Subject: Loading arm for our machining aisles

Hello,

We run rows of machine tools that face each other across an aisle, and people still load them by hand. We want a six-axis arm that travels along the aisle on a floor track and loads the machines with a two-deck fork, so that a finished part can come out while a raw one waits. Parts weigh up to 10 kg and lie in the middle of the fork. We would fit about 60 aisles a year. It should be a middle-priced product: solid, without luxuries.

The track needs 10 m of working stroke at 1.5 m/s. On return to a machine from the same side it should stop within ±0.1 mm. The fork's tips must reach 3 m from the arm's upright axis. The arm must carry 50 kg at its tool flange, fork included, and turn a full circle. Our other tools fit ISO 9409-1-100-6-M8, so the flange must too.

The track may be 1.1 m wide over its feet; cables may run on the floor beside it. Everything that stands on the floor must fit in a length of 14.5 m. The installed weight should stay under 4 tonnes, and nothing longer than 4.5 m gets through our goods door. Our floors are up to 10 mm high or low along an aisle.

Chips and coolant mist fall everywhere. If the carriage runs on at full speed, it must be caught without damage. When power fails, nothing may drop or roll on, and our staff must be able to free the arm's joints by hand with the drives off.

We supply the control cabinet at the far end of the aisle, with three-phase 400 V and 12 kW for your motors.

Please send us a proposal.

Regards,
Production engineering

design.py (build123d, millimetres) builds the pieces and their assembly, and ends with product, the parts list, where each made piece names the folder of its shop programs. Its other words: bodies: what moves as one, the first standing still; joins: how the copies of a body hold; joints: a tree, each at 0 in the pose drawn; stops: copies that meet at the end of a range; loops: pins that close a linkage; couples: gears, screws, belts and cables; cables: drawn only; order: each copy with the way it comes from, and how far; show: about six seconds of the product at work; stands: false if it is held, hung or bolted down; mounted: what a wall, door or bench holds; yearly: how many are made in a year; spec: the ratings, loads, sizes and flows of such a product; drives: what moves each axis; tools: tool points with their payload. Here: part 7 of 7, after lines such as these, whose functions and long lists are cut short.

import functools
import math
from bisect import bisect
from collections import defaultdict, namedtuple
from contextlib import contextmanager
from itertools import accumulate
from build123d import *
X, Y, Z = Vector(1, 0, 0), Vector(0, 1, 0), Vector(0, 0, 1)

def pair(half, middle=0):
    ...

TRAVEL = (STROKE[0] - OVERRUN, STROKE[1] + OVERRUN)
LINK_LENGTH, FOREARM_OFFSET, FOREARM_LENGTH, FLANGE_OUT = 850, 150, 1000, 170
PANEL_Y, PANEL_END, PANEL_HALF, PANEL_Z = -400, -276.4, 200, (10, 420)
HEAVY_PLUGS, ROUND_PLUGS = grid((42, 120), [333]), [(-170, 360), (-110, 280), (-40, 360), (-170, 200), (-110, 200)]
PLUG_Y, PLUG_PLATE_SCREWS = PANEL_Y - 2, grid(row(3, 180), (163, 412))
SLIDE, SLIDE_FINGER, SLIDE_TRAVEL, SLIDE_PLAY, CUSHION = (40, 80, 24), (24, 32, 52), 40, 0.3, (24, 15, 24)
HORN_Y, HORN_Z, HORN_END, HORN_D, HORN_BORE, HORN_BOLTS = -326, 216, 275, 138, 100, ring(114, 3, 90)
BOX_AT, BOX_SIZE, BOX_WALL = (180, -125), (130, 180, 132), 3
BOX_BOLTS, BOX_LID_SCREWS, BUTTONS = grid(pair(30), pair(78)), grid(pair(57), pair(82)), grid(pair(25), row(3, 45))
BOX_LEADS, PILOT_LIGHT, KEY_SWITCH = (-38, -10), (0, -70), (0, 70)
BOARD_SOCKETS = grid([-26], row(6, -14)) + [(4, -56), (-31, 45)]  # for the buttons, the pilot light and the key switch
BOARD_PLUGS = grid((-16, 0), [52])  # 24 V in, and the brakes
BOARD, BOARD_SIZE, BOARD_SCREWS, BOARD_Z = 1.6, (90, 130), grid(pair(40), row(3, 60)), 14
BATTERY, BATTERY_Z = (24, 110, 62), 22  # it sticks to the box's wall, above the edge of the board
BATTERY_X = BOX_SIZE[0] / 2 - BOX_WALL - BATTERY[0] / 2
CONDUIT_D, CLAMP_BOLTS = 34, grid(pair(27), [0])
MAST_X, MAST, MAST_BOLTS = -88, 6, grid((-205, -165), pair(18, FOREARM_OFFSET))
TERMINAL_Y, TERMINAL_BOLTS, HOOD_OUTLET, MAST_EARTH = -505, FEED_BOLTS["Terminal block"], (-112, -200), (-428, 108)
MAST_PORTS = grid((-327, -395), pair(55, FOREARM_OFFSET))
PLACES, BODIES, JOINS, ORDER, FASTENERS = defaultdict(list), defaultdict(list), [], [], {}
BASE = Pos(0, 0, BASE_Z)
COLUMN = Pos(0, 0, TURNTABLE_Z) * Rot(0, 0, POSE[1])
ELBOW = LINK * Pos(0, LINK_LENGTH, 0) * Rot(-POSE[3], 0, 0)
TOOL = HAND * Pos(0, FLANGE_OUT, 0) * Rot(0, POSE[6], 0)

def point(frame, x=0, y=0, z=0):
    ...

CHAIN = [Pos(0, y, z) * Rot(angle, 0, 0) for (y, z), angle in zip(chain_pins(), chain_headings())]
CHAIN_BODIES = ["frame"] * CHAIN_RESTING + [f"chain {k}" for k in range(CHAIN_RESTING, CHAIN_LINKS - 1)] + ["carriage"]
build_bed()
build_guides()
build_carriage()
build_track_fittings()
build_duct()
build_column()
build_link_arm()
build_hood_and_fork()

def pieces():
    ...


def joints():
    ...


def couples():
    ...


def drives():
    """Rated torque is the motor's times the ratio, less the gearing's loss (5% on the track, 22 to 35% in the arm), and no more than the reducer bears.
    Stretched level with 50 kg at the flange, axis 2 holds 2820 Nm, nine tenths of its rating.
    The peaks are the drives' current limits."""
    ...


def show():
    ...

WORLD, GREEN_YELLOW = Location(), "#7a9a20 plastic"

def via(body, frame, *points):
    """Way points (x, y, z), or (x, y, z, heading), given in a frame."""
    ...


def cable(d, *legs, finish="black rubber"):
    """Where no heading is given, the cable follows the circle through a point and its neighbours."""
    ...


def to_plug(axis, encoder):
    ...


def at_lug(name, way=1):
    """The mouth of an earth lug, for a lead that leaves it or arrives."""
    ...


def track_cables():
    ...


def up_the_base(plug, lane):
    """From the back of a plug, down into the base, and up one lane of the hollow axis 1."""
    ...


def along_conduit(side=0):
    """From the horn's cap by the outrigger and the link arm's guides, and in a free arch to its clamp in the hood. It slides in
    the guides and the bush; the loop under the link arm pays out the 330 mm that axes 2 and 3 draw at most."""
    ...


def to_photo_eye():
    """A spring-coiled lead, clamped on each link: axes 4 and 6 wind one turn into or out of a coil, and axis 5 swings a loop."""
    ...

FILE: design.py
def arm_cables():
    def column(*points):
        return via("column", COLUMN, *points)

    def hood(*points):
        return via("elbow", ELBOW, *points)

    (data, power), signals, below = HEAVY_PLUGS, ROUND_PLUGS[1], TERMINAL_Y + 30
    out = [cable(CONDUIT_D, along_conduit(), finish="black plastic")]
    for k in (0, 2, 3, 4):
        x, z = ROUND_PLUGS[k]
        out.append(cable(4, via("carriage", BASE, (x, PLUG_Y + 16, z, Y), (x + 24, PANEL_Y + 34, z, X), (data[0] - 17, PLUG_Y + 16, data[1] + 40 - 12 * k, X))))
    out.append(cable(6, up_the_base(power, 2), column((-14, 36, 38, Y - X)), at_lug("column", -1), finish=GREEN_YELLOW))
    out.append(cable(6, at_lug("elbow"), hood((MAST_X - MAST - 17, below, MAST_EARTH[1], -Y)), finish=GREEN_YELLOW))
    box = COLUMN * Pos(*BOX_AT)
    for plug, lane, x, end in zip((signals, power), (0, 1), BOX_LEADS, BOARD_PLUGS):
        out.append(cable(8, up_the_base(plug, lane), via("column", box, (x / 2 - 86, 170 + x / 2, 62), (x, BOX_SIZE[1] / 2 + 22, 50, -Y), (x, BOX_SIZE[1] / 2 - 9, 50, -Y), (*end, BOARD_Z + 2, -Z))))
    for (x, y), (u, v) in zip([*BUTTONS[::-1], PILOT_LIGHT, KEY_SWITCH], BOARD_SOCKETS):
        out.append(cable(3, via("column", box, (x, y, BOX_SIZE[2] - 25, -Z), (u, v, BOARD_Z + 2, -Z))))
    out.append(cable(3, via("column", box, (BATTERY_X - BATTERY[0] / 2, 0, 50, -X), (10, 0, BOARD_Z + 2, -Z))))
    for encoder, plug, d in ((False, power, 12), (True, data, 7)):
        e = 1 if encoder else -1
        out.append(cable(d, up_the_base(plug, 5 + encoder), column((-95 - 8 * e, -55, 120), (-125 - 8 * e, -180, 230 + 40 * e)), to_plug(1, encoder)))
        bay = column((-160, 15, 328, Y), (-166, 58, 332)) if encoder else column((-125, -20, 330))
        out.append(cable(d, up_the_base(plug, 3 + encoder), column((-40, -30 + 6 * e, 230)), bay, to_plug(2, encoder)))
        out.append(cable(d + 2, up_the_base(plug, 7 + encoder), column((-100, -75 + 8 * e, 92), (-140 - 8 * e, -200, 130), (-70, -300 - 6 * e, 200), (60, HORN_Y - 7 * e, HORN_Z, X), (HORN_END - 25, HORN_Y, HORN_Z + 7 * e, X)),
                         along_conduit(7 * e), hood((-132, TERMINAL_Y - 30, FOREARM_OFFSET + 8 * e, Y))))
        out.append(cable(d - 2 + encoder, hood((-145, below, 128 + 6 * e, Y), (-140, -372, 122 + 6 * e, Y), (-120, -245, 162 + 6 * e, Y), (HOOD_OUTLET[0], HOOD_OUTLET[1] + 4.5 * e + 1, 120, -Z), (HOOD_OUTLET[0], HOOD_OUTLET[1] + 5 * e + 1, 82, -Z),
                                               (-160, -140, 14 + 12 * e), *[(-250, -118, 22)] * encoder), to_plug(3, encoder)))
        start = hood((MAST_X - MAST - 62, below - 18 + 10 * e, FOREARM_OFFSET, -X), (-183, -462, FOREARM_OFFSET, Y) if encoder else (-202, -436, FOREARM_OFFSET, Y))
        out.append(cable(5 if encoder else 8, start, to_plug(6, encoder)))
    for (y, z), encoder in zip(MAST_PORTS, (False, True) * 2):
        side = 1 if z > FOREARM_OFFSET else -1
        out.append(cable(5 if encoder else 8, hood((-140 + 18 * encoder, below, FOREARM_OFFSET + 36 * side, Y), (MAST_X - MAST - 10, y, z - 2 * side, X)), to_plug(4 if side > 0 else 5, encoder)))
    out.append(cable(5, hood((-150, below, 172, Y), (-135, -290, 165), (*HOOD_OUTLET, 180, Z), (*HOOD_OUTLET, 220, Z), (-108, -130, 250)), to_photo_eye()))
    return out


def cables():
    return track_cables() + arm_cables()

product = {
    "name": "Six-axis loading arm on a floor track",
    "yearly": 60,
    "pieces": pieces(),
    "bodies": dict(BODIES),
    # Cap screws are of class 12.9; in cast aluminium they take the torque of class 8.8.
    # Those on carriage and arm, and all set screws, go in with threadlocker; grease chambers' flanges with liquid gasket.
    "joins": JOINS,
    "joints": joints(),
    "stops": [{"joint": "track", "at": at, "between": ["Carriage plate-1", buffer]} for at, buffer in zip(TRAVEL, ("Buffer plunger-1", "Buffer plunger-3"))]
    + [{"joint": "trailing stop", "at": at, "between": ["Trailing stop-1", f"Stop cushion-{k}"]} for k, at in enumerate(pair(SLIDE_TRAVEL), 1)],
    "loops": [{"between": CHAIN_BODIES[-2:], "at": point(CHAIN[-1]), "axis": [1, 0, 0]}],
    "couples": couples(),
    "drives": drives(),
    "tools": [{"on": "Tool flange-1", "at": point(TOOL), "payload_kg": 50}],  # rated at the flange, with the fork (11 kg) as part of it; the fork takes parts of 10 kg in the middle of its tines
    # The controller's cabinet is left out. Its cables end in the duct: motors and brakes (28 + 14 cores) on the power terminals (41 A); encoders,
    #   thermal protectors and the carriage's sensors (64 cores) on the screened data coupler; 24 V and end switches (14 cores) on the terminal block.
    # Supply rails, from the cabinet's main switch and fuses: 3 x 400 V AC, 32 A, to seven servo drives; 24 V DC, 10 A, for brakes; 24 V DC, 4 A, for sensors and the pump.
    #   The controller caps the motors' joint draw at 12 kW.
    # Motors, each on its own drive (peak current, cores): track and axis 2 (35 A, 4 mm2), axes 1 and 3 (24 A, 2.5 mm2), axes 4 to 6 (8 A, 1 mm2).
    #   The track's has its own cable (16) through the chain. The arm's share a cable (22) to the right heavy plug, and go on through the hollow
    #   axis 1; those of axes 3 to 6 then run in the conduit to the terminal block under the hood. Each cable has an earth core to its motor's case.
    # Brakes, 24 V, 0.5 to 0.9 A: an output of each drive, on two cores of that motor's cable. The brake box lies across the arm's six, behind
    #   diodes and a fuse: while its key is held turned, a button frees one axis. Its 33 V suppressors let the brakes close at full speed.
    #   In a power cut the box's own battery feeds it, behind a diode.
    # Encoders: a serial input of each drive, by the data cable (12) to the left heavy plug; the track's joins it at a round plug.
    # Station sensor, oil level switch and pump (1.3 A): inputs and an output of the controller, by the data cable
    # Earth, 10 mm2, from the power terminals to screws of its own: duct (its couplers carry it on), bed (strapped across its joints), carriage,
    #   connector panel, turntable and, by the conduit, the hood's mast.
    # The stop buttons, on the cabinet and the machines along the aisle, and the aisle's gates make a stop of category 1: the drives brake, all
    #   brakes drop, and then the drives' two contactors open. Two more, which close without power, then short the windings of motors 2 and 3,
    #   so that an axis freed by hand only sinks.
    "cables": cables(),
    "order": ORDER,
    "show": show(),
    "stands": False,
    "mounted": [name for name in BODIES["frame"] if name.startswith(("Floor pad", "Duct foot"))],  # the duct's floor screws are left out
    "spec": {"mates": [["Tool flange-1", "PCD 100"]], "volts": 400, "watts": 12000,
             "loads": [{"on": "Tool flange-1", "newtons": 490, "way": [0, 0, -1], "at": point(TOOL)}],
             "grams": 3550000},  # an estimate: bed 2500 kg, carriage 390, arm 560, duct 100
}
